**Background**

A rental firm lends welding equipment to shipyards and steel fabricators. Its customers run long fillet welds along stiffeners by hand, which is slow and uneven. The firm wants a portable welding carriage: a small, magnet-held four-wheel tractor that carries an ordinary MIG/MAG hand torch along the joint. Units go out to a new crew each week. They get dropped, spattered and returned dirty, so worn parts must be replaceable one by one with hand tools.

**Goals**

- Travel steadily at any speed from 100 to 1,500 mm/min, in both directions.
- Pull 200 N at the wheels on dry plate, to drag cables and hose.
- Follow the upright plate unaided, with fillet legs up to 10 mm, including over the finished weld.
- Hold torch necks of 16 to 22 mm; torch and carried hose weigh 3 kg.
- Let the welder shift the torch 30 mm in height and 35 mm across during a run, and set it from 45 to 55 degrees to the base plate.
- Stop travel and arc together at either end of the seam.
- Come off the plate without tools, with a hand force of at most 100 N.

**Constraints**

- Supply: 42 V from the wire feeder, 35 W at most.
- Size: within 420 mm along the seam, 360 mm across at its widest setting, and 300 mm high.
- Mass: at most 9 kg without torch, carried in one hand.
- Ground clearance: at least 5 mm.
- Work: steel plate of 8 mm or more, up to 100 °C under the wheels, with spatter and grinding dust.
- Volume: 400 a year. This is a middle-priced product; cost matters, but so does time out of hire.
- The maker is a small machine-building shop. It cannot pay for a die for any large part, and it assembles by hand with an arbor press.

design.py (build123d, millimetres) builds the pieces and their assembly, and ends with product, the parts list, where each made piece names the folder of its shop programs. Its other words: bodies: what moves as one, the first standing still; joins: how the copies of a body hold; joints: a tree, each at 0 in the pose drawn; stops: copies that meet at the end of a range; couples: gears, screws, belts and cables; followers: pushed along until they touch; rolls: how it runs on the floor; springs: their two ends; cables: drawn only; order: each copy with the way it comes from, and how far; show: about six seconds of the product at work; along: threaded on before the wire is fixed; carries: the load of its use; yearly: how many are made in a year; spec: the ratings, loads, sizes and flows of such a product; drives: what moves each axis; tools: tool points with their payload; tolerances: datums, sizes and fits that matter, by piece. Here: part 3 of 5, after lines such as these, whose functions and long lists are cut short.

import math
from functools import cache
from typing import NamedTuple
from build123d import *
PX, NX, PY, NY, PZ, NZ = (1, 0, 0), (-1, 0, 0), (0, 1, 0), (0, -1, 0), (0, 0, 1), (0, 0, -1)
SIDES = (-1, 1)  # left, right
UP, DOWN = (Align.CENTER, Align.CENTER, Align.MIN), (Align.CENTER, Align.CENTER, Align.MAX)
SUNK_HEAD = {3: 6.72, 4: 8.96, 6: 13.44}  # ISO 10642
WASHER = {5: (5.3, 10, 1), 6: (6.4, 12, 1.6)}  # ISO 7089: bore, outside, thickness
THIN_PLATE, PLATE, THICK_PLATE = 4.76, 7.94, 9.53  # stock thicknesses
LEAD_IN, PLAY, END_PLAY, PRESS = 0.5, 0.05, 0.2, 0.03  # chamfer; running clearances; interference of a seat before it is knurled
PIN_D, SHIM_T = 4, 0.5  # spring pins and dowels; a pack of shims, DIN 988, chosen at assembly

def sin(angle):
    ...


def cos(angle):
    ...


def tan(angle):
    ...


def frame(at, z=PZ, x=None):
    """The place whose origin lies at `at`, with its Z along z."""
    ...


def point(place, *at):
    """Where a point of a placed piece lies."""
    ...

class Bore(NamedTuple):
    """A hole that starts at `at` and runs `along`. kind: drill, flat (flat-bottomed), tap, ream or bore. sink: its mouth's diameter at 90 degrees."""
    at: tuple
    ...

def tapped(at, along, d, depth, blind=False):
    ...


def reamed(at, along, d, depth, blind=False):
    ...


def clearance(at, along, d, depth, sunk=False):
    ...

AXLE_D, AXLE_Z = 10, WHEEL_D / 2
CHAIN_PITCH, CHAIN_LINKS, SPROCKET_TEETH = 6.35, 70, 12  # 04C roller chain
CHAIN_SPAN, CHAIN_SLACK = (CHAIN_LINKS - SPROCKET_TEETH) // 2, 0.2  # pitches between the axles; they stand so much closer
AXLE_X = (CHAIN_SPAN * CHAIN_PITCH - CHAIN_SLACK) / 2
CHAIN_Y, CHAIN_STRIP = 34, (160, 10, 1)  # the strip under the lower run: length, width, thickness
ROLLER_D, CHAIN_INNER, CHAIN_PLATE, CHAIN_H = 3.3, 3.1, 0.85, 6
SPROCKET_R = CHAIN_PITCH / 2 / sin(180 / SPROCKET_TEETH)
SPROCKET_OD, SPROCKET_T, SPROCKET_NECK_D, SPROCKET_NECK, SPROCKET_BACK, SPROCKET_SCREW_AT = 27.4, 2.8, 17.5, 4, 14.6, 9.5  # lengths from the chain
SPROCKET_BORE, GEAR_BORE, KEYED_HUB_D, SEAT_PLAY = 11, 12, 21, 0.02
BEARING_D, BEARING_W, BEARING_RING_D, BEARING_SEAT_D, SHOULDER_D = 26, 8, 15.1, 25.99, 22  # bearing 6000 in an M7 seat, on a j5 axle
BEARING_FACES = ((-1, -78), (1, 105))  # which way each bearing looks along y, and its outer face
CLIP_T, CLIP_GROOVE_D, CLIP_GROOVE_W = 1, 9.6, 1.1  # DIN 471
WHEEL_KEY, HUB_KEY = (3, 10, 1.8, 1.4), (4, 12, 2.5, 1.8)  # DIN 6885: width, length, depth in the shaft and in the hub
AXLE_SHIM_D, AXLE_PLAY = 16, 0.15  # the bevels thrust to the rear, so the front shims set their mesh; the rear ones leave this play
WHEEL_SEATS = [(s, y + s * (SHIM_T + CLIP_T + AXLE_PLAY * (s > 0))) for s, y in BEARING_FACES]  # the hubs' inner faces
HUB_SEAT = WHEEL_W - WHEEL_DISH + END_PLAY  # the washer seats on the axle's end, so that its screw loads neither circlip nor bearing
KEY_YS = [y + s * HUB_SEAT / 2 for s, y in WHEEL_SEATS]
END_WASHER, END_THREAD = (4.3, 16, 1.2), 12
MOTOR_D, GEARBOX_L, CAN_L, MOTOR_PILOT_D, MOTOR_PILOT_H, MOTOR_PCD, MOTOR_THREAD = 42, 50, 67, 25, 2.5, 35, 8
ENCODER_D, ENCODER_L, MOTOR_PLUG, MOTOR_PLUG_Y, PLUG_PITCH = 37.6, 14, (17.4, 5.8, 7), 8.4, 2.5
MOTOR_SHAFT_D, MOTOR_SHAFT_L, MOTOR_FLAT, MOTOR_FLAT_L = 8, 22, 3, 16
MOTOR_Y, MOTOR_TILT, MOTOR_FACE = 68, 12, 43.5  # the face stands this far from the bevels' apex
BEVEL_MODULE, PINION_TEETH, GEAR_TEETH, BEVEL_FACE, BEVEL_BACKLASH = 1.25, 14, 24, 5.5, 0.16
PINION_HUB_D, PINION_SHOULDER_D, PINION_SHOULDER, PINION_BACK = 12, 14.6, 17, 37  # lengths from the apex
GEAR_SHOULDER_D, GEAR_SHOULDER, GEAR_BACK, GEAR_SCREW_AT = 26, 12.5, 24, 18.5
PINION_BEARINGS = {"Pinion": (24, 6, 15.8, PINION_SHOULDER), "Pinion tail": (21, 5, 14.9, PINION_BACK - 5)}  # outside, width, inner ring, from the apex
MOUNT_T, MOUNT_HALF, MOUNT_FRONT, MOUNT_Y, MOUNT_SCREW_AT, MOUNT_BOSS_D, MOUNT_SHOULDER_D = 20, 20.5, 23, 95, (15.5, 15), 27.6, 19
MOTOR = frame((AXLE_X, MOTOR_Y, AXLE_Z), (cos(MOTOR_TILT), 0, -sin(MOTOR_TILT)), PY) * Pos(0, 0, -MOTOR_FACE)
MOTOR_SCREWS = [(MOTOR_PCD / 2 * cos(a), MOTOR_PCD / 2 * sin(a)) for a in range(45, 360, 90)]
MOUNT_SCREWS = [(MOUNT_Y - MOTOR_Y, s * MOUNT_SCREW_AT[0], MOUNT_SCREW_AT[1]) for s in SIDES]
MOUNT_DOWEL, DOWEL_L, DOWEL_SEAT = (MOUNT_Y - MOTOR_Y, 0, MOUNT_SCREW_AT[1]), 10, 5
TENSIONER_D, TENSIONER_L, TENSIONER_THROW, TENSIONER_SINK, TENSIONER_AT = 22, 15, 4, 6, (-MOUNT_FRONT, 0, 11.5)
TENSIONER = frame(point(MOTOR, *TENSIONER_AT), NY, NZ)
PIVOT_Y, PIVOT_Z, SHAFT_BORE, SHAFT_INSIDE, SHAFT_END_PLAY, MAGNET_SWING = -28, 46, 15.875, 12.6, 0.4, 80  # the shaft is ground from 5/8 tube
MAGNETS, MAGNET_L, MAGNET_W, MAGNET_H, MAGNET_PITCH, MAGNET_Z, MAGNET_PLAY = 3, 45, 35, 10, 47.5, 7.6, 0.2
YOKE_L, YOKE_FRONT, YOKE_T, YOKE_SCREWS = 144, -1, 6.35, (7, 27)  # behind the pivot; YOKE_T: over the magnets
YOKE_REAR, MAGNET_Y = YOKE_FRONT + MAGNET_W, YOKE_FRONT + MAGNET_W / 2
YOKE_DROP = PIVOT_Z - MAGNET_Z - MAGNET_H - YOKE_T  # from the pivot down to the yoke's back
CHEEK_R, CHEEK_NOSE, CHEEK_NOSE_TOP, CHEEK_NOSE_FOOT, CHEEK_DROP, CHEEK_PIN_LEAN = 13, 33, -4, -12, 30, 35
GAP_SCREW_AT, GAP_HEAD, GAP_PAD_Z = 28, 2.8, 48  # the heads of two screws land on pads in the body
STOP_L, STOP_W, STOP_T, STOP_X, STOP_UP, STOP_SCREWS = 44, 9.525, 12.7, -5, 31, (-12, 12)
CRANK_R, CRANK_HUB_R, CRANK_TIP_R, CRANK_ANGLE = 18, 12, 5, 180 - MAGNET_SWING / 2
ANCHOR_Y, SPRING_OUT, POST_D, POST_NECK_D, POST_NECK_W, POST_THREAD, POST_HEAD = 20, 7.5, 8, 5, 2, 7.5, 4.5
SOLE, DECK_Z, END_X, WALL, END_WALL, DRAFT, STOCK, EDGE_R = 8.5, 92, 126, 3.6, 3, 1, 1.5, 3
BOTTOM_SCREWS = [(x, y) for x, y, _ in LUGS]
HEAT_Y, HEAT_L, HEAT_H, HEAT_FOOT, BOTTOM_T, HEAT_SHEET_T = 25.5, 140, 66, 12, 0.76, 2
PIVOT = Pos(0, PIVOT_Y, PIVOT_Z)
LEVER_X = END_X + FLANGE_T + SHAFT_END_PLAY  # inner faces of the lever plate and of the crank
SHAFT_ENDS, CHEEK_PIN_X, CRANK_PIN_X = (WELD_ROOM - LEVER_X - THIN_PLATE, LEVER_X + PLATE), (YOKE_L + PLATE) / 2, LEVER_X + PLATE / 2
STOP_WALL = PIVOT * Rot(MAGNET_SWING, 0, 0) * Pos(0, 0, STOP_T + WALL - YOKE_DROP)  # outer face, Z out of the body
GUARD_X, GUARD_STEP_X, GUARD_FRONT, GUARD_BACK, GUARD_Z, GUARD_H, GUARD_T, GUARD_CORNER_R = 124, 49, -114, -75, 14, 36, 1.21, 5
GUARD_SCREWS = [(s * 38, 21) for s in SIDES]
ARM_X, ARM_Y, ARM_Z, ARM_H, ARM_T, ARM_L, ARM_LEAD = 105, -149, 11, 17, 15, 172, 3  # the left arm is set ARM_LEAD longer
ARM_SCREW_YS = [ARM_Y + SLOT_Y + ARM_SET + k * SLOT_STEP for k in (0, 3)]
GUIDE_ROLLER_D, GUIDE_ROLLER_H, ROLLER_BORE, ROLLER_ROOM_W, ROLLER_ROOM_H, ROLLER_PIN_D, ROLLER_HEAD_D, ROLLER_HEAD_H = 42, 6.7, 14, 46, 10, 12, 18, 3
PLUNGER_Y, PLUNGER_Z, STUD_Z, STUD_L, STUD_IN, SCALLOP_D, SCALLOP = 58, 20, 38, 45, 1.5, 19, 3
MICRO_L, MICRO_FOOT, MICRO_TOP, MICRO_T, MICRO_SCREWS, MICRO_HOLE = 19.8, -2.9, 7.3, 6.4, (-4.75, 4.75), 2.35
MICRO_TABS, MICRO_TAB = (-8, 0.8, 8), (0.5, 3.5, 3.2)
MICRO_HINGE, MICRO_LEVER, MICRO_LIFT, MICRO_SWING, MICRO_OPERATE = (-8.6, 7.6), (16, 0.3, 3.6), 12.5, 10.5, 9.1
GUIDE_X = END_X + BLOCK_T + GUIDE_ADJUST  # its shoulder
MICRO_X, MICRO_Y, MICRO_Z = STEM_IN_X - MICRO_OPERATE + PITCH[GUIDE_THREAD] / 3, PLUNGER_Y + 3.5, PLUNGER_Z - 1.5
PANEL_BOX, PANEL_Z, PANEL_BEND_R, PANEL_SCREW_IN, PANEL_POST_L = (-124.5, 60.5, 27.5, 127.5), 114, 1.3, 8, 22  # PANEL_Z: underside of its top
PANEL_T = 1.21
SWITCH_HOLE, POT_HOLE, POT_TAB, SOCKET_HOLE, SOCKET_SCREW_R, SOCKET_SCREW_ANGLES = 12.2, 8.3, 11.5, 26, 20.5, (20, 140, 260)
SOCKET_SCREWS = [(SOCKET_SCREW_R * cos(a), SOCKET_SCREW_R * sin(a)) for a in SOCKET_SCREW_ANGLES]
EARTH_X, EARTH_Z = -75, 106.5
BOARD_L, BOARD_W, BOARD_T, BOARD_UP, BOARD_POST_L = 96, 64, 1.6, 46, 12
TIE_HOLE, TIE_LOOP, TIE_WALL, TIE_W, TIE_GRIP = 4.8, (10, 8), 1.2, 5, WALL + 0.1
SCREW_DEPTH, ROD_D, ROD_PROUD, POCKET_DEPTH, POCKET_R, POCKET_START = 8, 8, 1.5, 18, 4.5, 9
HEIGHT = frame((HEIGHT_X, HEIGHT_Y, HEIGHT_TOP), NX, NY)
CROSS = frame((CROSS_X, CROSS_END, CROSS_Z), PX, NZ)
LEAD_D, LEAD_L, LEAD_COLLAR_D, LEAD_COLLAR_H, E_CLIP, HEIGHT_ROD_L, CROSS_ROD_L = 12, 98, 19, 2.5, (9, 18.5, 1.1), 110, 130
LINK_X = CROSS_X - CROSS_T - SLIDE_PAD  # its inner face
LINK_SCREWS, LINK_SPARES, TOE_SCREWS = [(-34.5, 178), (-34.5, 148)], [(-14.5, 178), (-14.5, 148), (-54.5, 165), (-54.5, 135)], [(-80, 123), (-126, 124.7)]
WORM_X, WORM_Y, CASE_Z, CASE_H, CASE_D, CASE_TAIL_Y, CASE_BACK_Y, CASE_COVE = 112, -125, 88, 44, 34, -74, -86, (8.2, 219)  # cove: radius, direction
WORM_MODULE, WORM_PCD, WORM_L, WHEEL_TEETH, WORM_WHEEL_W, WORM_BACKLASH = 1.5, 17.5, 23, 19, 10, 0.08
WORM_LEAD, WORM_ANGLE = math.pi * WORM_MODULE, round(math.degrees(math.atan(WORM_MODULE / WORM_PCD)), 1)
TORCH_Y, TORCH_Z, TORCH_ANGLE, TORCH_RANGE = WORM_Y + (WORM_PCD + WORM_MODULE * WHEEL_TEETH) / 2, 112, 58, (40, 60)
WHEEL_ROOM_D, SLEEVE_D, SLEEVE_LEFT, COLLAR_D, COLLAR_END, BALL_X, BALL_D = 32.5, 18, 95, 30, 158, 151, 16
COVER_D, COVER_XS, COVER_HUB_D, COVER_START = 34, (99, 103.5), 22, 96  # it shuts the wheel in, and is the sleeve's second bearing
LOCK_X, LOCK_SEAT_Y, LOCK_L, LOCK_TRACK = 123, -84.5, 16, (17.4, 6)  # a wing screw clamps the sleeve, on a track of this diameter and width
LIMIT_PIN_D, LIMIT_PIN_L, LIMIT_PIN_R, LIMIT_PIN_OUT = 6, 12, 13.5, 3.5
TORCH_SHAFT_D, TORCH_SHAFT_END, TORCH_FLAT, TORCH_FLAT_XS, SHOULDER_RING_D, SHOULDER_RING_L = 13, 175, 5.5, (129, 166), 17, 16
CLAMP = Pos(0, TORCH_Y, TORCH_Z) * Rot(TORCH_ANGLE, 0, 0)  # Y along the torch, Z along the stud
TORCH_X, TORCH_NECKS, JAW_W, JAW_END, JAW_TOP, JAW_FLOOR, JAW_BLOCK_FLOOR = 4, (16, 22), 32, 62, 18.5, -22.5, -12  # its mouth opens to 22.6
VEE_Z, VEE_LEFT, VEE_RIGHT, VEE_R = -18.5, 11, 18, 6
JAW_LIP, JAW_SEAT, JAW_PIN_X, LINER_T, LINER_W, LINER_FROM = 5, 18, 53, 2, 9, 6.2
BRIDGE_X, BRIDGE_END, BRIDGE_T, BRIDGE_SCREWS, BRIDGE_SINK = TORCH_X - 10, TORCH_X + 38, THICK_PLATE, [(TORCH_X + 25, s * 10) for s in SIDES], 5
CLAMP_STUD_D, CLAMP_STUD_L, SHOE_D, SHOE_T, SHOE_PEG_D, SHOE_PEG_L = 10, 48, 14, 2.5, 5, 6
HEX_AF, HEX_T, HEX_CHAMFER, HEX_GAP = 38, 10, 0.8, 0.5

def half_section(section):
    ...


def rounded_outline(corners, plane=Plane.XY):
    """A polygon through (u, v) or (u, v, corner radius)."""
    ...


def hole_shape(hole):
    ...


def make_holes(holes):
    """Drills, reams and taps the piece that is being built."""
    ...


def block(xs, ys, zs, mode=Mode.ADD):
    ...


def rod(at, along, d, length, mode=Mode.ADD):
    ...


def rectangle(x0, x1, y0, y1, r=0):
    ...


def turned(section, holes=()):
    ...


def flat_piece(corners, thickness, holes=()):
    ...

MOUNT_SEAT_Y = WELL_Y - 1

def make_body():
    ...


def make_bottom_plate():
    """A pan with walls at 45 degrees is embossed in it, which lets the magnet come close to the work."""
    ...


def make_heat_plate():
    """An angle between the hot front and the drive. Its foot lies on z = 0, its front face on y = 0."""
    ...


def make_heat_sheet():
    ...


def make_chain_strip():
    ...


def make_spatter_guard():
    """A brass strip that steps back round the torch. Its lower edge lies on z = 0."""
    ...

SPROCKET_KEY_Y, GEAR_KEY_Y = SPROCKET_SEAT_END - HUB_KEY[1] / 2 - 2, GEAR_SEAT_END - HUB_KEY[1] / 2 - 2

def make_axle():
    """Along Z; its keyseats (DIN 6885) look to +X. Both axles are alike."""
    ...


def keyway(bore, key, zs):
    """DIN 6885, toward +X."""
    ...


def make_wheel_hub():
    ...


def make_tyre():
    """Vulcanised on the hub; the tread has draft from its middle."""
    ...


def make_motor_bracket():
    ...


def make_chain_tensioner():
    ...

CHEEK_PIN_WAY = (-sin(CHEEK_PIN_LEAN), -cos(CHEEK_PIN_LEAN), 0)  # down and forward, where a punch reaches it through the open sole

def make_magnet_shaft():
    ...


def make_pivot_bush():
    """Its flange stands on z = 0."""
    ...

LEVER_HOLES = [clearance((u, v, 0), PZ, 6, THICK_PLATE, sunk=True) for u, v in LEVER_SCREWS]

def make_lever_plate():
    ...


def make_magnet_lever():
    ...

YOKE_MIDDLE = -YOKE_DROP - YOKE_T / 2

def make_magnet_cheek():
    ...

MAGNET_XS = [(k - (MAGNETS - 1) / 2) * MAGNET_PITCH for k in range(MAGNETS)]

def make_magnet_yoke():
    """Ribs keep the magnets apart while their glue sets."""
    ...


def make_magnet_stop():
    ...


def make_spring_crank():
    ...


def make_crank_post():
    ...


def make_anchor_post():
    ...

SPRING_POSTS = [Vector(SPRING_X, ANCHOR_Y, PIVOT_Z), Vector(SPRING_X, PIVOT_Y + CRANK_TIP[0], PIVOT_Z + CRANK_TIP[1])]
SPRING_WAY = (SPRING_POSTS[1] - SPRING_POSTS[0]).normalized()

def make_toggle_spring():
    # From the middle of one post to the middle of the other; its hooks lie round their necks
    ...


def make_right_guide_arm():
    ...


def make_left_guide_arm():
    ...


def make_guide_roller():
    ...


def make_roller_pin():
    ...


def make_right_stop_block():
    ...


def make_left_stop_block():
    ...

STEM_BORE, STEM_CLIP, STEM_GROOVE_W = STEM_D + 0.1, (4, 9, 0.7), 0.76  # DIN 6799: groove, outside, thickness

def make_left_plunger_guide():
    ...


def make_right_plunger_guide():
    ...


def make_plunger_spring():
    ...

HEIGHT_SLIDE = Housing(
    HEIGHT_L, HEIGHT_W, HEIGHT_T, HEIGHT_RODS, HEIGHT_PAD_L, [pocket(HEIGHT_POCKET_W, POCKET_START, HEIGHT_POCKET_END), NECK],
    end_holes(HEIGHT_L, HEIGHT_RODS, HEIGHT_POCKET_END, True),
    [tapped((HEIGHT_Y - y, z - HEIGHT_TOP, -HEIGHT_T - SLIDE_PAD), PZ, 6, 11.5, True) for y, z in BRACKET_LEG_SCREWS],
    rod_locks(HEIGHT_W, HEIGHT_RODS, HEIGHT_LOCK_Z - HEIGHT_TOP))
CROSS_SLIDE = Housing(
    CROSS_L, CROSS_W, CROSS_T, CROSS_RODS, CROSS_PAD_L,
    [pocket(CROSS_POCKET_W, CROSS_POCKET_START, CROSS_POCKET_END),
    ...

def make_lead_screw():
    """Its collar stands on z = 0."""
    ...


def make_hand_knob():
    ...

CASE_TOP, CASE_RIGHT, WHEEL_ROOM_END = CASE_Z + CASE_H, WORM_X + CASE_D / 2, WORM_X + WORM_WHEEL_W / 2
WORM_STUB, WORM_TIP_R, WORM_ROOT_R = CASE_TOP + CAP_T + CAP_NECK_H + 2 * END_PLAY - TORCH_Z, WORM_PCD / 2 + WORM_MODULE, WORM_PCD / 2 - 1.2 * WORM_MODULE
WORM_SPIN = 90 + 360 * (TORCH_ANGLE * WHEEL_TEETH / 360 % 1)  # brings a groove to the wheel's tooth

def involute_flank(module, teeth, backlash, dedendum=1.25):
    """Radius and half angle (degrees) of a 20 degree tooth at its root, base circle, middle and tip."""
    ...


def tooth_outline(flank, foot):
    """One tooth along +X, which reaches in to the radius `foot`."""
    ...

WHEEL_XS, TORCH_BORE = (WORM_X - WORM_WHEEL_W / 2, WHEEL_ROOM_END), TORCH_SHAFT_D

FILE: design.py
WHEEL_TIP_R, WHEEL_ROOT_R, SLEEVE_R = WORM_MODULE * (WHEEL_TEETH / 2 + 1), WORM_MODULE * (WHEEL_TEETH / 2 - 1.25), (SLEEVE_D - PLAY) / 2
WHEEL_SCREW_HOLE = Bore((SLEEVE_D / 2, 0, BALL_X), NX, 6.1, SLEEVE_D / 2)
TRACK_XS = [LOCK_X + s * LOCK_TRACK[1] / 2 for s in SIDES]


def wheel_section(r):
    return [(TORCH_BORE / 2, SLEEVE_LEFT, LEAD_IN), (SLEEVE_R, SLEEVE_LEFT), (SLEEVE_R, WHEEL_XS[0]), (r, WHEEL_XS[0]), (r, WHEEL_XS[1]),
            (SLEEVE_R, WHEEL_XS[1]), (SLEEVE_R, TRACK_XS[0]), *[(LOCK_TRACK[0] / 2, x) for x in TRACK_XS], (SLEEVE_R, TRACK_XS[1]),
            (SLEEVE_R, COLLAR_END, LEAD_IN), (TORCH_BORE / 2, COLLAR_END)]


def make_worm_wheel():
    """Right-hand teeth on a long sleeve; a tooth looks to +X in the worm's plane."""
    twist = math.degrees(WORM_WHEEL_W * tan(WORM_ANGLE) / (WORM_MODULE * WHEEL_TEETH / 2))
    with BuildSketch(Plane.XY.offset(WHEEL_XS[0])) as gear:
        Circle(WHEEL_ROOT_R)
        with PolarLocations(0, WHEEL_TEETH, start_angle=-twist / 2):
            add(tooth_outline(involute_flank(WORM_MODULE, WHEEL_TEETH, 0), WHEEL_ROOT_R - 0.5))
        Circle(SLEEVE_R, mode=Mode.SUBTRACT)
    with BuildPart() as wheel:
        revolve(half_section(wheel_section(SLEEVE_R + 1)), Axis.Z)
        add(Solid.extrude_linear_with_rotation(gear.sketch.face(), (0, 0, WHEEL_XS[0]), (0, 0, WORM_WHEEL_W), twist))
        make_holes([WHEEL_SCREW_HOLE])
    return wheel.part


COVER_END, COVER_SEAT_R = WHEEL_XS[0] - 2 * PLAY, COVER_D / 2 + PRESS
COVER_SECTION = [(SLEEVE_D / 2, COVER_START, LEAD_IN), (COVER_HUB_D / 2, COVER_START), (COVER_HUB_D / 2, COVER_XS[0]), (COVER_SEAT_R, COVER_XS[0]),
                 (COVER_SEAT_R, COVER_XS[1], 0.3), (COVER_HUB_D / 2, COVER_XS[1]), (COVER_HUB_D / 2, COVER_END), (SLEEVE_D / 2, COVER_END, LEAD_IN)]


def make_wheel_cover():
    return turned(COVER_SECTION)


COLLAR_START = CASE_RIGHT + END_PLAY
COLLAR_SECTION = [(SLEEVE_D / 2, COLLAR_START, LEAD_IN), (COLLAR_D / 2, COLLAR_START), (COLLAR_D / 2, COLLAR_END, 1), (SLEEVE_D / 2, COLLAR_END)]
COLLAR_HOLE = tapped((COLLAR_D / 2, 0, BALL_X), NX, 6, COLLAR_D / 2 - 5)
NOTCH_W = round(2 * LIMIT_PIN_R * sin((TORCH_RANGE[1] - TORCH_RANGE[0]) / 2) + LIMIT_PIN_D, 2)
NOTCH_ANGLE, NOTCH_DEPTH = 90 - sum(TORCH_RANGE) / 2, LIMIT_PIN_OUT + 0.5  # the limit pin is straight below the shaft


def make_shaft_collar():
    with BuildPart() as collar:
        revolve(half_section(COLLAR_SECTION), Axis.Z)
        with Locations(Rot(0, 0, NOTCH_ANGLE) * Pos(COLLAR_D / 2, 0, COLLAR_START)):
            Box(COLLAR_D - 2, NOTCH_W, 2 * NOTCH_DEPTH, mode=Mode.SUBTRACT)
        make_holes([COLLAR_HOLE])
    return collar.part


BALL_THREAD = 10.5
BALL_AT = BALL_THREAD + BALL_D / 2


def make_ball_screw():
    """An M6 clamp screw with a ball to turn it by; its tip lies on z = 0."""
    with BuildPart() as screw:
        revolve(half_section([(0, 0), (3, 0, 0.8), (3, BALL_AT), (0, BALL_AT)]), Axis.Z)
        with Locations((0, 0, BALL_AT)):
            Sphere(BALL_D / 2)
    return screw.part


TORCH_SHAFT_R = (TORCH_SHAFT_D - PLAY) / 2
TORCH_SHAFT_SECTION = [
    (0, JAW_END - JAW_SEAT), (TORCH_SHAFT_R, JAW_END - JAW_SEAT, LEAD_IN), (TORCH_SHAFT_R, JAW_END), (SHOULDER_RING_D / 2, JAW_END),
    (SHOULDER_RING_D / 2, JAW_END + SHOULDER_RING_L),
    (TORCH_SHAFT_R, JAW_END + SHOULDER_RING_L), (TORCH_SHAFT_R, TORCH_SHAFT_END, 1), (0, TORCH_SHAFT_END)]
TORCH_PIN_HOLE = Bore((TORCH_SHAFT_D / 2, 0, JAW_PIN_X), NX, PIN_D, TORCH_SHAFT_D)


def make_torch_shaft():
    with BuildPart() as shaft:
        revolve(half_section(TORCH_SHAFT_SECTION), Axis.Z)
        block((TORCH_FLAT, TORCH_SHAFT_D), (-TORCH_SHAFT_D, TORCH_SHAFT_D), TORCH_FLAT_XS, Mode.SUBTRACT)
        make_holes([TORCH_PIN_HOLE])
    return shaft.part


# ---------------------------------------------------------------- torch clamp
JAW_STEP = TORCH_X + VEE_RIGHT
JAW_SECTION = [
    (TORCH_X - VEE_LEFT, VEE_Z + VEE_LEFT - JAW_LIP, 2), (TORCH_X - 2, JAW_FLOOR, 3), (JAW_STEP, JAW_FLOOR, 3),
    (JAW_STEP + 10, JAW_BLOCK_FLOOR, VEE_R), (JAW_END, JAW_BLOCK_FLOOR), (JAW_END, JAW_TOP), (JAW_STEP, JAW_TOP), (JAW_STEP, VEE_Z + VEE_RIGHT, VEE_R),
    (TORCH_X, VEE_Z, VEE_R), (TORCH_X - VEE_LEFT, VEE_Z + VEE_LEFT, 0.4)]
JAW_SEAT_HOLE = reamed((JAW_END, 0, 0), NX, TORCH_SHAFT_D, JAW_SEAT + 0.5, True)
JAW_PIN_HOLE = Bore((JAW_PIN_X, JAW_W / 2, 0), NY, PIN_D, JAW_W)
JAW_TOP_HOLES = [tapped((x, y, JAW_TOP), NZ, 5, 10, True) for x, y in BRIDGE_SCREWS]


def make_torch_jaw():
    with BuildPart() as jaw:
        extrude(rounded_outline(JAW_SECTION, Plane.XZ), JAW_W / 2, both=True)
        make_holes([JAW_SEAT_HOLE, JAW_PIN_HOLE, *JAW_TOP_HOLES])
    return jaw.part


BRIDGE_OUTLINE = [(BRIDGE_X, -JAW_W / 2, 6), (BRIDGE_END, -JAW_W / 2, 1), (BRIDGE_END, JAW_W / 2, 1), (BRIDGE_X, JAW_W / 2, 6)]
BRIDGE_HOLES = [tapped((TORCH_X, 0, BRIDGE_T), NZ, CLAMP_STUD_D, BRIDGE_T), *[clearance((x, y, BRIDGE_T), NZ, 5, BRIDGE_T) for x, y in BRIDGE_SCREWS],
                *[Bore((x, y, BRIDGE_T), NZ, 10, BRIDGE_SINK, "flat", True) for x, y in BRIDGE_SCREWS]]


def make_clamp_bridge():
    return flat_piece(BRIDGE_OUTLINE, BRIDGE_T, BRIDGE_HOLES)


LINER_OUTLINE = rectangle(0, LINER_W, -JAW_W / 2, JAW_W / 2, 0.5)


def make_jaw_liner():
    return flat_piece(LINER_OUTLINE, LINER_T)


STUD_SECTION = [(0, 0), (CLAMP_STUD_D / 2, 0, 1), (CLAMP_STUD_D / 2, CLAMP_STUD_L, 1), (0, CLAMP_STUD_L)]
STUD_HOLE = Bore((0, 0, 0), PZ, SHOE_PEG_D, SHOE_PEG_L + 0.5, blind=True)
SHOE_SECTION = [(0, 0), (SHOE_D / 2, 0, LEAD_IN), (SHOE_D / 2, SHOE_T), ((SHOE_PEG_D - PLAY) / 2, SHOE_T),
                ((SHOE_PEG_D - PLAY) / 2, SHOE_T + SHOE_PEG_L, LEAD_IN), (0, SHOE_T + SHOE_PEG_L)]
HEX_OUTLINE = [(HEX_AF / 2 / cos(30) * cos(a), HEX_AF / 2 / cos(30) * sin(a), 1) for a in range(30, 360, 60)]
HEX_HOLES = [tapped((0, 0, HEX_T), NZ, CLAMP_STUD_D, HEX_T), tapped((HEX_AF / 2, 0, HEX_T / 2), NX, 4, HEX_AF / 2 - 3)]


def make_clamp_stud():
    return turned(STUD_SECTION, [STUD_HOLE])


def make_clamp_shoe():
    return turned(SHOE_SECTION)


def make_clamp_knob():
    with BuildPart() as knob:
        extrude(rounded_outline(HEX_OUTLINE), HEX_T, dir=PZ)
        chamfer(knob.edges().group_by(Axis.Z)[-1], HEX_CHAMFER)
        make_holes(HEX_HOLES)
    return knob.part


# ---------------------------------------------------------------- bought: fasteners
CAP_HEAD = {2: (3.8, 1.5), 4: (7, 3), 5: (8.5, 4), 6: (10, 5)}  # ISO 4762: head, key
NUT = {3: (5.5, 2.4), 4: (7, 3.2), 8: (13, 6.8)}  # ISO 4032: across flats, height


def hexagon(across_flats, z, height):
    with BuildSketch(Plane.XY.offset(z)) as outline:
        RegularPolygon(across_flats / 2, 6, major_radius=False)
    return Solid.extrude(outline.sketch.face(), (0, 0, height))


def socket_screw(d, length, head, key, depth):
    """head: its half section above the shank, from the bearing face to the top."""
    with BuildPart() as screw:
        revolve(half_section([(0, -length), (d / 2, -length, 0.12 * d), *head, (0, head[-1][1])]), Axis.Z)
        add(hexagon(key, head[-1][1] - depth, depth), mode=Mode.SUBTRACT)
    return screw.part


@cache
def cap_screw(d, length):
    head, key = CAP_HEAD[d]
    return socket_screw(d, length, [(d / 2, 0), (head / 2, 0), (head / 2, d, 0.1 * d)], key, 0.55 * d)


@cache
def sunk_screw(d, length):
    return socket_screw(d, length, [(d / 2, (d - SUNK_HEAD[d]) / 2), (SUNK_HEAD[d] / 2, 0)], {3: 2, 4: 2.5, 6: 4}[d], 0.4 * d)


@cache
def set_screw(d, length):
    return socket_screw(d, length, [(d / 2, 0)], d / 2, d / 2)


def hexagon_screw(length):
    """ISO 4017, M4."""
    with BuildPart() as screw:
        add(nut(4, 7, GAP_HEAD))
        revolve(half_section([(0, -length), (2, -length, 0.48), (2, GAP_HEAD), (0, GAP_HEAD)]), Axis.Z)
    return screw.part


def make_lock_screw():
    """DIN 316, M6."""
    span, height, lobe, hub = 33, 17, 5.4, (13, 11, 8)
    with BuildPart() as screw:
        revolve(half_section([(0, -LOCK_L), (3, -LOCK_L, 0.6), (3, 0), (hub[0] / 2, 0), (hub[1] / 2, hub[2]), (0, hub[2])]), Axis.Z)
        for s in SIDES:
            with BuildSketch(Plane.XZ):
                with Locations((s * (span / 2 - lobe), height - lobe)):
                    Circle(lobe)
                with Locations((s * hub[1] / 4, 0.55 * hub[2])):
                    Rectangle(hub[1] / 4, 0.7 * hub[2])
                make_hull()
            extrude(amount=1.5, both=True)
    return screw.part


def domed_screw(d, length, head, rim, height, crown):
    with BuildPart() as screw:
        with BuildSketch(Plane.XZ):
            with BuildLine():
                Polyline((crown / 2, height), (0, height), (0, -length), (0.38 * d, -length), (d / 2, 0.12 * d - length), (d / 2, 0), (head / 2, 0),
                         (head / 2, rim))
                RadiusArc((crown / 2, height), (head / 2, rim), 0.55 * head)
            make_face()
        revolve(axis=Axis.Z)
    return screw.part


@cache
def button_screw(length):
    """ISO 7380, M3."""
    with BuildPart() as screw:
        add(domed_screw(3, length, 5.7, 0.25, 1.65, 2.4))
        add(hexagon(2, 0.6, 2), mode=Mode.SUBTRACT)
    return screw.part


@cache
def pan_screw(length):
    """ISO 7045, M4."""
    with BuildPart() as screw:
        add(domed_screw(4, length, 8, 1.4, 3.1, 3))
        with Locations((0, 0, 1.1)), PolarLocations(0, 2, angular_range=180):
            Box(4.4, 1, 3, align=UP, mode=Mode.SUBTRACT)
    return screw.part


def ring(bore, outside, height):
    return turned([(bore / 2, 0), (outside / 2, 0), (outside / 2, height), (bore / 2, height)])


def outer_ring(inner_ring, outside, width):
    """With the balls and seals, which lie below its faces."""
    r, rim = inner_ring / 2 + PLAY, outside / 2 - 1.5
    return turned([(r, 0.3), (rim, 0.3), (rim, 0), (outside / 2, 0), (outside / 2, width), (rim, width), (rim, width - 0.3), (r, width - 0.3)])


def nut(d, across_flats, height):
    with BuildPart() as lump:
        add(hexagon(across_flats, 0, height))
        revolve(half_section([(d / 2, 0), (0.6 * across_flats, 0, 0.12 * across_flats), (0.6 * across_flats, height, 0.12 * across_flats), (d / 2, height)]),
                Axis.Z, mode=Mode.INTERSECT)
    return lump.part


def standoff(d, across_flats, length, stud=0):
    with BuildPart() as post:
        add(hexagon(across_flats, 0, length))
        rod((0, 0, length), NZ, d, 2.5 * d if stud else length, Mode.SUBTRACT)
        if stud:
            rod((0, 0, 0), NZ, d, stud)
    return post.part


@cache
def spring_pin(length):
    """ISO 8752, about its middle."""
    with BuildPart() as pin:
        revolve(half_section([(1.2, -length / 2), (PIN_D / 2, -length / 2, 0.4), (PIN_D / 2, length / 2, 0.4), (1.2, length / 2)]), Axis.Z)
        block((-0.24, 0.24), (-PIN_D, 0), (-length, length), Mode.SUBTRACT)
    return pin.part


def round_bar(d, length):
    return turned([(0, 0), (d / 2, 0, 0.1 * d), (d / 2, length, 0.1 * d), (0, length)])


def e_clip(groove, outside, thickness):
    with BuildPart() as clip:
        add(ring(groove, outside, thickness))
        extrude(rounded_outline([(0, 0.42 * groove), (0, -0.42 * groove), (outside, -0.6 * groove), (outside, 0.6 * groove)]), thickness, dir=PZ,
                mode=Mode.SUBTRACT)
    return clip.part


def make_circlip():
    """DIN 471, 10 x 1."""
    inner = CLIP_GROOVE_D / 2
    with BuildPart() as clip:
        with BuildSketch():
            with Locations((0, 0.36)):
                Circle(inner + 1.44)
            with Locations((0, -inner)):
                Rectangle(8.4, 6.6)
            Circle(inner + 3.3, mode=Mode.INTERSECT)
            Circle(inner, mode=Mode.SUBTRACT)
            Rectangle(2.4, 10, align=(Align.CENTER, Align.MAX), mode=Mode.SUBTRACT)
            with Locations((-2.7, -6), (2.7, -6)):
                Circle(0.75, mode=Mode.SUBTRACT)
        extrude(amount=CLIP_T)
    return clip.part


def parallel_key(width, length):
    with BuildPart() as key:
        with BuildSketch():
            SlotOverall(length, width)
        extrude(amount=width)
    return key.part


def make_cable_clip():
    """A nylon loop with a gate; its split, barbed peg snaps into the wall."""
    (width, height), r = TIE_LOOP, TIE_HOLE / 2
    with BuildPart() as clip:
        extrude(rounded_outline(rectangle(-width / 2, width / 2, 0, height, TIE_WALL), Plane.XZ), TIE_W / 2, both=True)
        block((TIE_WALL - width / 2, width / 2 - TIE_WALL), (-TIE_W, TIE_W), (TIE_WALL, height - TIE_WALL), Mode.SUBTRACT)
        block((-0.3, 0.3), (-TIE_W, TIE_W), (height / 2, height), Mode.SUBTRACT)
        revolve(half_section([(0, -TIE_GRIP - 3), (r - 1, -TIE_GRIP - 3), (r + 0.45, -TIE_GRIP), (r - PLAY, -TIE_GRIP), (r - PLAY, 0), (0, 0)]), Axis.Z)
        block((-1, 1), (-TIE_W, TIE_W), (-TIE_GRIP - 3, 0), Mode.SUBTRACT)
    return clip.part


# ---------------------------------------------------------------- bought: drive
CAN_END, MOTOR_END = -GEARBOX_L - CAN_L, -GEARBOX_L - CAN_L - ENCODER_L


def make_gear_motor():
    r, shaft = MOTOR_D / 2, MOTOR_SHAFT_D / 2 + PLAY
    section = [(0, -10), (shaft, -10), (shaft, MOTOR_PILOT_H), (MOTOR_PILOT_D / 2, MOTOR_PILOT_H, 0.3), (MOTOR_PILOT_D / 2, 0), (r, 0, LEAD_IN),
               (r, -GEARBOX_L, LEAD_IN),
               (r - 1, -GEARBOX_L), (r - 1, CAN_END, 0.8), (ENCODER_D / 2, CAN_END), (ENCODER_D / 2, MOTOR_END, 1), (0, MOTOR_END)]
    with BuildPart() as motor:
        revolve(half_section(section), Axis.Z)
        for x, y in MOTOR_SCREWS:
            rod((x, y, 0), NZ, 4, MOTOR_THREAD, Mode.SUBTRACT)
        with Locations((0, MOTOR_PLUG_Y, MOTOR_END)):
            Box(*MOTOR_PLUG, align=DOWN)
    return motor.part


def make_motor_shaft():
    with BuildPart() as shaft:
        revolve(half_section([(0, -9.9), (MOTOR_SHAFT_D / 2, -9.9), (MOTOR_SHAFT_D / 2, MOTOR_SHAFT_L, LEAD_IN), (0, MOTOR_SHAFT_L)]), Axis.Z)
        block((MOTOR_FLAT, MOTOR_SHAFT_D), (-MOTOR_SHAFT_D, MOTOR_SHAFT_D), (MOTOR_SHAFT_L - MOTOR_FLAT_L, MOTOR_SHAFT_L), Mode.SUBTRACT)
    return shaft.part


def bevel_gear(teeth, mate, hub, shoulder_d, shoulder, back, first_tooth=0):
    """Straight teeth; the apex lies at the origin and the hub toward +Z."""
    cone, radius, height = math.degrees(math.atan(teeth / mate)), BEVEL_MODULE * teeth / 2, BEVEL_MODULE * mate / 2
    toe, spur = 1 - BEVEL_FACE / math.hypot(radius, height), radius / cos(cone)  # spur: pitch radius on the back cone
    flank = involute_flank(BEVEL_MODULE, 2 * spur / BEVEL_MODULE, BEVEL_BACKLASH / 2, 1.2)
    heel = Plane((0, 0, height + spur * sin(cone)), x_dir=(cos(cone), 0, -sin(cone)), z_dir=(sin(cone), 0, cos(cone)))
    outline = heel * tooth_outline(flank, flank[0][0] - 0.6).face()
    tooth = Solid.make_loft([outline.outer_wire(), scale(outline, toe, about=(0, 0, 0), mode=Mode.PRIVATE).face().outer_wire()], ruled=True)
    root = heel.from_local_coords((flank[0][0], 0, 0.1))
    small = heel.from_local_coords((flank[0][0], 0, -0.2)) * toe
    with BuildPart() as gear:
        revolve(half_section([(0, small.Z), (small.X, small.Z), (root.X, root.Z), (shoulder_d / 2, shoulder), (hub / 2, shoulder),
                              (hub / 2, back, LEAD_IN), (0, back)]), Axis.Z)
        with PolarLocations(0, teeth, start_angle=first_tooth):
            add(tooth)
    return gear.part


def make_bevel_pinion():
    """Its long hub is pressed into its bearings (m5); its D bore slides on the motor's shaft."""
    with BuildPart() as pinion:
        add(bevel_gear(PINION_TEETH, GEAR_TEETH, PINION_HUB_D + 0.01, PINION_SHOULDER_D, PINION_SHOULDER, PINION_BACK))
        with BuildSketch(Plane.XY.offset(MOTOR_FACE - MOTOR_SHAFT_L - 0.5)):
            Circle((MOTOR_SHAFT_D + PLAY) / 2)
            with Locations((MOTOR_FLAT + (PLAY + MOTOR_SHAFT_D) / 2, 0)):
                Rectangle(MOTOR_SHAFT_D, MOTOR_SHAFT_D, mode=Mode.SUBTRACT)
        extrude(amount=MOTOR_SHAFT_L, mode=Mode.SUBTRACT)
    return pinion.part

def keyed_bore(bore, screw_at):
    """A finished bore: keyway, and an M4 set screw over the key."""
    Cylinder(bore / 2, 2 * GEAR_BACK, mode=Mode.SUBTRACT)
    keyway(bore, HUB_KEY, (-GEAR_BACK, GEAR_BACK))
    rod((0, 0, screw_at), PX, 4, KEYED_HUB_D, Mode.SUBTRACT)


def make_bevel_gear():
    with BuildPart() as gear:
        add(bevel_gear(GEAR_TEETH, PINION_TEETH, KEYED_HUB_D, GEAR_SHOULDER_D, GEAR_SHOULDER, GEAR_BACK, 90 + MOTOR_TILT + 180 / GEAR_TEETH))
        keyed_bore(GEAR_BORE, GEAR_SCREW_AT)
    return gear.part


def make_sprocket():
    seat = ROLLER_D / 2 + 0.08
    with BuildSketch() as gap:
        Circle(seat)
        Polygon((-0.3, -0.98 * seat), (2, -2.9), (2, 2.9), (-0.3, 0.98 * seat), align=None)
    with BuildPart() as wheel:
        with BuildSketch():
            Circle(SPROCKET_OD / 2)
            with PolarLocations(SPROCKET_R, SPROCKET_TEETH):
                add(gap.sketch, mode=Mode.SUBTRACT)
        extrude(amount=SPROCKET_T / 2, both=True)
        Cylinder(SPROCKET_NECK_D / 2, SPROCKET_NECK, align=UP)
        rod((0, 0, SPROCKET_NECK), PZ, KEYED_HUB_D, SPROCKET_BACK - SPROCKET_NECK)
        keyed_bore(SPROCKET_BORE, SPROCKET_SCREW_AT)
    return wheel.part


def make_chain():
    """Y points down."""
    x, _, z = point(TENSIONER, TENSIONER_THROW, 0, 0)
    knee, left, right = Vector(x, AXLE_Z - z - TENSIONER_D / 2 - CHAIN_H / 2), Vector(-AXLE_X, -SPROCKET_R), Vector(AXLE_X, -SPROCKET_R)
    short = round((right - knee).length / CHAIN_PITCH)
    upper = [a + (b - a) * k / n for a, b, n in ((left, knee, CHAIN_SPAN - short), (knee, right, short)) for k in range(n)]
    lower = [(AXLE_X * (1 - 2 * k / CHAIN_SPAN), SPROCKET_R) for k in range(CHAIN_SPAN)]
    wraps = [(s * (AXLE_X + SPROCKET_R * sin(a)), -s * SPROCKET_R * cos(a)) for s in SIDES for a in range(0, 180, 360 // SPROCKET_TEETH)]
    rollers = upper + lower + wraps
    with BuildSketch() as band:
        for out, mode in ((0.35 * CHAIN_H, Mode.ADD), (-0.4 * CHAIN_H, Mode.SUBTRACT)):
            SlotCenterToCenter(2 * AXLE_X, 2 * (SPROCKET_R + out), mode=mode)
            Polygon((-AXLE_X, 0), *[(p.X, p.Y - out) for p in (left, knee, right)], (AXLE_X, 0), align=None, mode=mode)
        with Locations(*rollers):
            Circle(CHAIN_H / 2)
    with BuildPart() as chain:
        with Locations(*rollers):
            Cylinder(ROLLER_D / 2, CHAIN_INNER)
        for s in SIDES:
            extrude(band.sketch.moved(Pos(0, 0, s * CHAIN_INNER / 2)), 2 * CHAIN_PLATE, dir=(0, 0, s))
    return chain.part


def make_magnet():
    with BuildPart() as magnet:
        Box(MAGNET_L, MAGNET_W, MAGNET_H, align=DOWN)
        chamfer(magnet.edges(), LEAD_IN)
    return magnet.part


# ---------------------------------------------------------------- bought: switches and controls; z = 0 is the underside of the panel, but its upper face for the socket and its cap
TAB = (0.8, 4.8, 7)
TOGGLE_CASE, TOGGLE_BUSH, TOGGLE_NUT_H, TOGGLE_TOP = (29, 19, 20), 9, 4, 19
BUTTON_CASE, BUTTON_BUSH, BUTTON_TOP = (17, 18), 6, 12.5
POT_CASE, POT_BUSH, POT_SHAFT, DIAL_D, DIAL_TOP = (24, 12), 7, 17, 35, 21
SOCKET_FLANGE, SOCKET_BARREL, SOCKET_DEPTH, SOCKET_CAP, CAP_EYE_WAY = (48, 2.5), (30, 10.5), 18, (38, 13.5), 170
FUSE_HEAD, FUSE_DEPTH = (15, 4), 24


def tabs(spots, z):
    with Locations(*[(x, y, z) for x, y in spots]):
        Box(*TAB, align=DOWN)


def make_toggle_switch():
    with BuildPart() as switch:
        Box(*TOGGLE_CASE, align=DOWN)
        revolve(half_section([(0, 0), (6, 0), (6, TOGGLE_BUSH, 0.6), (2, TOGGLE_BUSH), (2.8, TOGGLE_TOP - 2, 1), (0, TOGGLE_TOP - 2)]), Axis.Z)
        tabs([(x, s * 5.25) for x in (-9.5, 0, 9.5) for s in SIDES], -TOGGLE_CASE[2])
    return switch.part


def make_panel_nut():
    """M12 x 1, with its own washer."""
    with BuildPart() as lump:
        add(nut(12, 16, TOGGLE_NUT_H))
        add(ring(12, 20, 1.2))
    return lump.part


def make_toggle_boot():
    base = PANEL_T + TOGGLE_NUT_H
    section = [(6, base), (8.3, base), (8.3, base + 4, 2), (4.9, base + 6.5, 3), (4.2, TOGGLE_TOP, 2.8), (0, TOGGLE_TOP), (0, TOGGLE_TOP - 1.8),
               (3, TOGGLE_TOP - 1.8, 1), (3, TOGGLE_BUSH + 0.2), (6, TOGGLE_BUSH + 0.2)]
    with BuildPart() as boot:
        revolve(rounded_outline(section, Plane.XZ), Axis.Z)
    return boot.part


def make_push_button():
    d, depth = BUTTON_CASE
    with BuildPart() as button:
        revolve(half_section([(0, -depth), (d / 2, -depth, 1), (d / 2, 0), (6, 0), (6, BUTTON_BUSH, 0.6), (3.5, BUTTON_BUSH), (3.5, BUTTON_TOP - 1.5, 0.6),
                              (0, BUTTON_TOP - 1.5)]), Axis.Z)
        tabs([(s * 4, 0) for s in SIDES], -depth)
    return button.part


def make_button_boot():
    section = [(6, PANEL_T), (10.5, PANEL_T), (10.5, 6.5, 1.5), (8, 6.8), (7.7, 9.5, 1.5), (5.5, 9.8), (5.2, BUTTON_TOP, 1.8), (0, BUTTON_TOP),
               (0, BUTTON_TOP - 1.3), (3.7, BUTTON_TOP - 1.3),
               (3.7, BUTTON_BUSH + 0.2), (6, BUTTON_BUSH + 0.2)]
    with BuildPart() as boot:
        revolve(rounded_outline(section, Plane.XZ), Axis.Z)
    return boot.part


def make_potentiometer():
    d, depth = POT_CASE
    with BuildPart() as pot:
        revolve(half_section([(0, -depth), (d / 2, -depth, 1), (d / 2, 0), (4, 0), (4, POT_BUSH), (3 + PLAY, POT_BUSH), (3 + PLAY, -4), (0, -4)]), Axis.Z)
        rod((-POT_TAB, 0, -1), PZ, 2.8, 1 + PANEL_T - 0.1)  # tab against turning
        block((-9, 9), (0, 16), (-5, -3.5))
        tabs([(x, 13.5) for x in (-7.5, 0, 7.5)], -5)
        rod((0, 0, -4), PZ, 6 + 2 * PLAY, 4, Mode.SUBTRACT)
    return pot.part


def make_potentiometer_shaft():
    return turned([(0, -3.9), (3, -3.9), (3, POT_SHAFT, LEAD_IN), (0, POT_SHAFT)])


def make_speed_knob():
    skirt = PANEL_T + 0.8
    section = [(8.5, skirt), (DIAL_D / 2, skirt), (DIAL_D / 2, skirt + 1.8, 0.5), (13, skirt + 4), (11, DIAL_TOP, 1.5), (0, DIAL_TOP), (0, POT_SHAFT),
               (3, POT_SHAFT), (3, POT_BUSH + 0.5), (8.5, POT_BUSH + 0.5)]
    rib = [(10, skirt + 1), (DIAL_D / 2 - 1, skirt + 1), (DIAL_D / 2 - 3, DIAL_TOP - 3, 2), (10, DIAL_TOP - 1.5)]
    with BuildPart() as pointer:
        extrude(rounded_outline(rib, Plane.XZ), 2.5, both=True)
    with BuildPart() as knob:
        revolve(rounded_outline(section, Plane.XZ), Axis.Z)
        with Locations((0, 0, skirt + 4)), PolarLocations(16.1, 8, start_angle=22.5), Locations(Rot(0, -6.5, 0)):
            Cylinder(4, DIAL_TOP, align=UP, mode=Mode.SUBTRACT)
        with PolarLocations(0, 2):
            add(pointer.part)
    return knob.part


def make_socket():
    (flange, t), (barrel, top) = SOCKET_FLANGE, SOCKET_BARREL
    r = SOCKET_HOLE / 2 - 0.15
    section = [(0, -SOCKET_DEPTH), (r, -SOCKET_DEPTH, 1), (r, 0), (flange / 2, 0), (flange / 2, t, 0.8), (barrel / 2, t), (barrel / 2, top, 0.8), (r - 1, top),
               (r - 1, t), (0, t)]
    with BuildPart() as socket:
        revolve(half_section(section), Axis.Z)
        make_holes([clearance((x, y, 0), PZ, 3, t) for x, y in SOCKET_SCREWS])
        with PolarLocations(6, 5):
            Cylinder(1.25, top - 2, align=UP)
            Cylinder(1.5, SOCKET_DEPTH + 6, align=DOWN)
    return socket.part


def make_socket_cap():
    (d, top), (barrel, seat), rim = SOCKET_CAP, SOCKET_BARREL, SOCKET_FLANGE[1] + 2
    section = [(barrel / 2, rim), (d / 2, rim), (d / 2, top, 1.2), (d / 2 - 3.5, top), (d / 2 - 4, top - 0.6), (0, top - 0.6), (0, seat), (barrel / 2, seat)]
    with BuildPart() as cap:
        revolve(rounded_outline(section, Plane.XZ), Axis.Z)
        with Locations((0, 0, rim)), PolarLocations(d / 2 - 1, 4, start_angle=80):
            Cylinder(3, top - rim - 1.5, align=UP)
        eye = rounded_outline([(d / 2 - 2, rim), (d / 2 + 6, rim, 2), (d / 2 + 6, top - 2, 3), (d / 2 - 2, top - 2)], Plane.XZ)  # for its tether
        extrude(eye.moved(Rot(0, 0, CAP_EYE_WAY)), 1.5, both=True)
        add(hole_shape(Bore((d / 2 + 3.3, -2, rim + 3.3), PY, 2.5, 4)).moved(Rot(0, 0, CAP_EYE_WAY)), mode=Mode.SUBTRACT)
    return cap.part


def make_fuse_holder():
    d, height = FUSE_HEAD
    with BuildPart() as holder:
        revolve(half_section([(0, -FUSE_DEPTH), (5, -FUSE_DEPTH, 1), (5, -9), (6, -9), (6, PANEL_T), (d / 2, PANEL_T), (d / 2, PANEL_T + height, 0.8),
                              (0, PANEL_T + height)]), Axis.Z)
        block((-4, 4), (-0.6, 0.6), (PANEL_T + height - 1.5, PANEL_T + height), Mode.SUBTRACT)
        tabs([(s * 2.5, 0) for s in SIDES], -FUSE_DEPTH)
    return holder.part


def make_ring_terminal():
    with BuildPart() as terminal:
        add(ring(4.3, 8, 0.75))
        block((3, 7), (-1.4, 1.4), (0, 0.75))
        add(ring(1.8, 3.3, 4.8).moved(frame((6.2, 0, 1.65), PX)))
    return terminal.part


def make_end_switch():
    """About the middle between its screws; its lever lies at +Y and is hinged at -X."""
    with BuildPart() as switch:
        block((-MICRO_L / 2, MICRO_L / 2), (MICRO_FOOT, MICRO_TOP), (-MICRO_T / 2, MICRO_T / 2))
        with Locations(*[(x, 0) for x in MICRO_SCREWS]):
            Cylinder(MICRO_HOLE / 2, MICRO_T, mode=Mode.SUBTRACT)
        with Locations(MICRO_HINGE):
            Cylinder(0.65, MICRO_LEVER[2] + 0.2, mode=Mode.SUBTRACT)
        with Locations(*[(x, MICRO_FOOT - MICRO_TAB[1] / 2) for x in MICRO_TABS]):
            Box(*MICRO_TAB)
    return switch.part


def make_end_switch_lever():
    with BuildPart() as lever:
        with Locations(Pos(*MICRO_HINGE) * Rot(0, 0, MICRO_LIFT)):
            Cylinder(0.6, MICRO_LEVER[2])
            Box(*MICRO_LEVER, align=(Align.MIN, Align.CENTER, Align.CENTER))
    return lever.part


# ---------------------------------------------------------------- places
def on_x(x, y, z, side=1):
    """Z along the seam, X to the rear (to the front, if it looks to the left)."""
    return frame((x, y, z), (side, 0, 0), (0, side, 0))


def on_panel(at, z=0):
    return Pos(*at, PANEL_Z + z)


def head_of(place, hole, sunk=0):
    """Where a screw stands in a hole of a placed piece."""
    return place * frame(hole.at, tuple(-v for v in hole.along)) * Pos(0, 0, -sunk)


AXLES = [frame((s * AXLE_X, 0, AXLE_Z), PY, NZ) for s in SIDES]
SPROCKET_HUB = (SPROCKET_BORE, SPROCKET_KEY_Y, CHAIN_Y + SPROCKET_SCREW_AT)
BEARINGS = [frame((side * AXLE_X, y, AXLE_Z), (0, -s, 0)) for side in SIDES for s, y in BEARING_FACES]
WHEELS = [frame((side * AXLE_X, y, AXLE_Z), (0, s, 0), NZ) for side in SIDES for s, y in WHEEL_SEATS]
PINION = MOTOR * Pos(0, 0, MOTOR_FACE) * Rot(180, 0, 0)
ACROSS = Rot(0, 90, 0)  # turns Z to X
CRANK = on_x(LEVER_X, PIVOT_Y, PIVOT_Z) * Rot(0, 0, CRANK_ANGLE)
CHEEKS = [on_x(s * CHEEK_PIN_X - PLATE / 2, PIVOT_Y, PIVOT_Z) for s in SIDES]
LEVER = on_x(-LEVER_X - THIN_PLATE - THICK_PLATE, PIVOT_Y, PIVOT_Z)
ARMS = [Pos(s * ARM_X, ARM_Y - ARM_LEAD * (s < 0), ARM_Z) for s in SIDES]
ARM_WASHERS = [on_x(s * (END_X + ARM_T), y, ARM_Z + ARM_H / 2, s) for s in SIDES for y in ARM_SCREW_YS]
PLUNGERS = [on_x(s * GUIDE_X, PLUNGER_Y, PLUNGER_Z, s) for s in SIDES]
HUBS = [(AXLES[0], *SPROCKET_HUB), (AXLES[1], *SPROCKET_HUB), (AXLES[1], GEAR_BORE, GEAR_KEY_Y, MOTOR_Y + GEAR_SCREW_AT)]  # axle, bore, key, set screw
SWITCHES = [frame((s * MICRO_X, MICRO_Y, MICRO_Z), (0, 0, s), NY) for s in SIDES]
GUARD_WASHERS = [frame((x, GUARD_BACK - GUARD_T, z), NY) for x, z in GUARD_SCREWS]
EARTH = frame((EARTH_X, PANEL_BOX[2] + PANEL_T, EARTH_Z), PY, PX)
LEADS = [slide * frame((0, 0, -SCREW_DEPTH), PY, NZ) for slide in (HEIGHT, CROSS)]
ROD_SCREWS = [head_of(place, hole, slide.width / 2 - slide.rods - ROD_D / 2 - 6)
              for place, slide in ((HEIGHT, HEIGHT_SLIDE), (CROSS, CROSS_SLIDE)) for hole in slide.locks]
WORM = Pos(WORM_X, WORM_Y, TORCH_Z) * Rot(0, 0, WORM_SPIN)
KNOBS = [*[lead * Pos(0, 0, LEAD_COLLAR_H) for lead in LEADS], WORM * Pos(0, 0, WORM_STUB)]
LINK = on_x(LINK_X - PLATE, 0, 0)
LINK_WASHERS = [on_x(LINK_X - PLATE, y, z, -1) for y, z in LINK_SCREWS]
CAP = Pos(WORM_X, WORM_Y, CASE_TOP)
BRIDGE = CLAMP * Pos(0, 0, JAW_TOP)
CLAMP_KNOB = BRIDGE * Pos(TORCH_X, 0, BRIDGE_T + HEX_GAP)
LOCK = frame((LOCK_X, TORCH_Y + LOCK_TRACK[0] / 2 + LOCK_L, TORCH_Z), PY, PX)
M6_WASHER_T = WASHER[6][2]

if __name__ == "__main__":
    axle, hub, tyre, circlip, sprocket = make_axle(), make_wheel_hub(), make_tyre(), make_circlip(), make_sprocket()
    key, hub_key, axle_shim, cable_clip = parallel_key(*WHEEL_KEY[:2]), parallel_key(*HUB_KEY[:2]), ring(AXLE_D, AXLE_SHIM_D, SHIM_T), make_cable_clip()
    axle_inner, axle_outer = ring(AXLE_D, BEARING_RING_D, BEARING_W), outer_ring(BEARING_RING_D, BEARING_D, BEARING_W)
    (head_inner, head_outer), (tail_inner, tail_outer) = (
        (Pos(0, 0, at) * ring(PINION_HUB_D, inner, width), Pos(0, 0, at) * outer_ring(inner, d, width)) for d, width, inner, at in PINION_BEARINGS.values())
    end_washer, m5_washer, m6_washer = ring(*END_WASHER), ring(*WASHER[5]), ring(*WASHER[6])
    bush, cheek, magnet, roller, roller_pin = make_pivot_bush(), make_magnet_cheek(), make_magnet(), make_guide_roller(), make_roller_pin()
    plunger_spring, plunger_clip, gap_screw = make_plunger_spring(), e_clip(*STEM_CLIP), hexagon_screw(16)
    end_switch, switch_lever = make_end_switch(), make_end_switch_lever()
    stud, stud_nut, socket_nut = turned([(0, -STUD_L), (4, -STUD_L, 0.6), (4, 0), (0, 0)]), nut(8, *NUT[8]), nut(3, *NUT[3])
    toggle, toggle_boot, panel_nut, button, button_boot = make_toggle_switch(), make_toggle_boot(), make_panel_nut(), make_push_button(), make_button_boot()
    panel_post, board_post, m4_nut = standoff(4, 7, PANEL_POST_L, 8), standoff(3, 5.5, BOARD_POST_L), nut(4, *NUT[4])
    lead_screw, lead_clip, knob, liner = make_lead_screw(), e_clip(*E_CLIP), make_hand_knob(), make_jaw_liner()
    height_rod, cross_rod = round_bar(ROD_D, HEIGHT_ROD_L), round_bar(ROD_D, CROSS_ROD_L)

    assembly = Compound(children=[
        Pos() * make_body(),  # Body-1
        Pos(0, 0, SOLE - BOTTOM_T) * make_bottom_plate(),  # Bottom plate-1
        Pos(0, HEAT_Y, SOLE) * make_heat_plate(),  # Heat plate-1
        frame((0, HEAT_Y + BOTTOM_T + HEAT_SHEET_T, SOLE), NY, PX) * make_heat_sheet(),  # Heat sheet-1
        Pos(0, CHAIN_Y, SOLE) * make_chain_strip(),  # Chain strip-1
        *[frame((x, y, SOLE - BOTTOM_T), NZ) * button_screw(8) for x, y in BOTTOM_SCREWS],  # Bottom screw
        Pos(0, 0, GUARD_Z) * make_spatter_guard(),  # Spatter guard-1
        *[place * m5_washer for place in GUARD_WASHERS],  # Guard washer
        *[place * Pos(0, 0, WASHER[5][2]) * cap_screw(5, 10) for place in GUARD_WASHERS],  # Guard screw

        *[place * axle for place in AXLES],  # Axle
        *[place * axle_inner for place in BEARINGS],  # Bearing inner ring
        *[place * axle_outer for place in BEARINGS],  # Bearing outer ring
        *[place * Pos(0, 0, -SHIM_T) * axle_shim for place in BEARINGS],  # Axle shim
        *[place * Pos(0, 0, -CLIP_T) * circlip for place in WHEELS],  # Circlip
        *[place * frame((AXLE_D / 2 - WHEEL_KEY[2], 0, y), PX, PZ) * key for place in AXLES for y in KEY_YS],  # Key
        *[place * hub for place in WHEELS],  # Wheel hub
        *[place * tyre for place in WHEELS],  # Tyre
        *[place * Pos(0, 0, HUB_SEAT) * end_washer for place in WHEELS],  # Wheel washer
        *[place * Pos(0, 0, HUB_SEAT + END_WASHER[2]) * cap_screw(4, 12) for place in WHEELS],  # Wheel screw
        *[place * Pos(0, 0, CHAIN_Y) * sprocket for place in AXLES],  # Sprocket
        *[place * frame((bore / 2 - HUB_KEY[2], 0, y), PX, PZ) * hub_key for place, bore, y, _ in HUBS],  # Hub key
        *[place * Pos(bore / 2 - HUB_KEY[2] + HUB_KEY[0] + 4, 0, y) * ACROSS * set_screw(4, 4) for place, bore, _, y in HUBS],  # Hub screw
        frame((0, CHAIN_Y, AXLE_Z), PY, PX) * make_chain(),  # Chain-1
        TENSIONER * Pos(TENSIONER_THROW, 0, 0) * make_chain_tensioner(),  # Chain tensioner-1
        TENSIONER * Pos(0, 0, TENSIONER_L - TENSIONER_SINK) * cap_screw(5, 16),  # Tensioner screw-1
        AXLES[1] * Pos(0, 0, MOTOR_Y) * make_bevel_gear(),  # Bevel gear-1
        PINION * make_bevel_pinion(),  # Bevel pinion-1
        PINION * head_inner,  # Pinion bearing inner ring-1
        PINION * head_outer,  # Pinion bearing outer ring-1
        PINION * tail_inner,  # Pinion tail bearing inner ring-1
        PINION * tail_outer,  # Pinion tail bearing outer ring-1
        MOTOR * make_gear_motor(),  # Gear motor-1
        MOTOR * make_motor_shaft(),  # Motor shaft-1
        MOTOR * make_motor_bracket(),  # Motor bracket-1
        *[MOTOR * Pos(x, y, MOUNT_T) * cap_screw(4, 25) for x, y in MOTOR_SCREWS],  # Motor screw
        *[MOTOR * Pos(x + MOUNT_SEAT_Y - MOUNT_Y, y, z) * ACROSS * cap_screw(5, 12) for x, y, z in MOUNT_SCREWS],  # Motor bracket screw
        MOTOR * Pos(*MOUNT_DOWEL) * ACROSS * Pos(0, 0, -DOWEL_SEAT) * round_bar(PIN_D, DOWEL_L),  # Dowel-1

        *[on_x(s * END_X, PIVOT_Y, PIVOT_Z, s) * bush for s in SIDES],  # Pivot bush
        on_x(0, PIVOT_Y, PIVOT_Z) * make_magnet_shaft(),  # Magnet shaft-1
        LEVER * Pos(0, 0, THICK_PLATE) * make_lever_plate(),  # Lever plate-1
        LEVER * make_magnet_lever(),  # Magnet lever-1
        *[head_of(LEVER, hole) * sunk_screw(6, 14) for hole in LEVER_HOLES],  # Lever screw
        *[place * cheek for place in CHEEKS],  # Magnet cheek
        *[place * frame((0, 0, PLATE / 2), CHEEK_PIN_WAY) * spring_pin(26) for place in CHEEKS],  # Cheek pin
        *[Pos(s * CHEEK_PIN_X, PIVOT_Y - GAP_SCREW_AT, GAP_PAD_Z - GAP_HEAD) * gap_screw for s in SIDES],  # Gap screw
        *[PIVOT * frame((s * CHEEK_PIN_X, -GAP_SCREW_AT, CHEEK_NOSE_FOOT), NZ) * m4_nut for s in SIDES],  # Gap nut
        PIVOT * Pos(0, 0, -YOKE_DROP - PLATE) * make_magnet_yoke(),  # Magnet yoke-1
        *[PIVOT * on_x(s * (YOKE_L / 2 + PLATE), y, YOKE_MIDDLE, s) * cap_screw(4, 16) for s in SIDES for y in YOKE_SCREWS],  # Yoke screw
        *[PIVOT * Pos(x, MAGNET_Y, -YOKE_DROP - YOKE_T) * magnet for x in MAGNET_XS],  # Magnet
        STOP_WALL * Pos(STOP_X, STOP_UP, -WALL - STOP_T) * make_magnet_stop(),  # Magnet stop-1
        *[STOP_WALL * Pos(STOP_X + x, STOP_UP, 0) * pan_screw(12) for x in STOP_SCREWS],  # Stop screw
        CRANK * make_spring_crank(),  # Spring crank-1
        CRANK * frame((0, 0, PLATE / 2), PY) * spring_pin(24),  # Crank pin-1
        CRANK * Pos(CRANK_R, 0, PLATE) * make_crank_post(),  # Crank post-1
        on_x(END_X, ANCHOR_Y, PIVOT_Z) * make_anchor_post(),  # Anchor post-1
        frame(SPRING_POSTS[0], SPRING_WAY) * make_toggle_spring(),  # Toggle spring-1

        ARMS[0] * make_left_guide_arm(),  # Left guide arm-1
        ARMS[1] * make_right_guide_arm(),  # Right guide arm-1
        *[place * Pos(0, 0, ROLLER_HEAD_H) * roller for place in ARMS],  # Guide roller
        *[place * roller_pin for place in ARMS],  # Roller pin
        *[place * m6_washer for place in ARM_WASHERS],  # Arm washer
        *[place * Pos(0, 0, M6_WASHER_T) * cap_screw(6, 25) for place in ARM_WASHERS],  # Arm screw

        on_x(-END_X, 0, 0, -1) * make_left_stop_block(),  # Left stop block-1
        on_x(END_X, 0, 0) * make_right_stop_block(),  # Right stop block-1
        PLUNGERS[0] * make_left_plunger_guide(),  # Left plunger guide-1
        PLUNGERS[1] * make_right_plunger_guide(),  # Right plunger guide-1
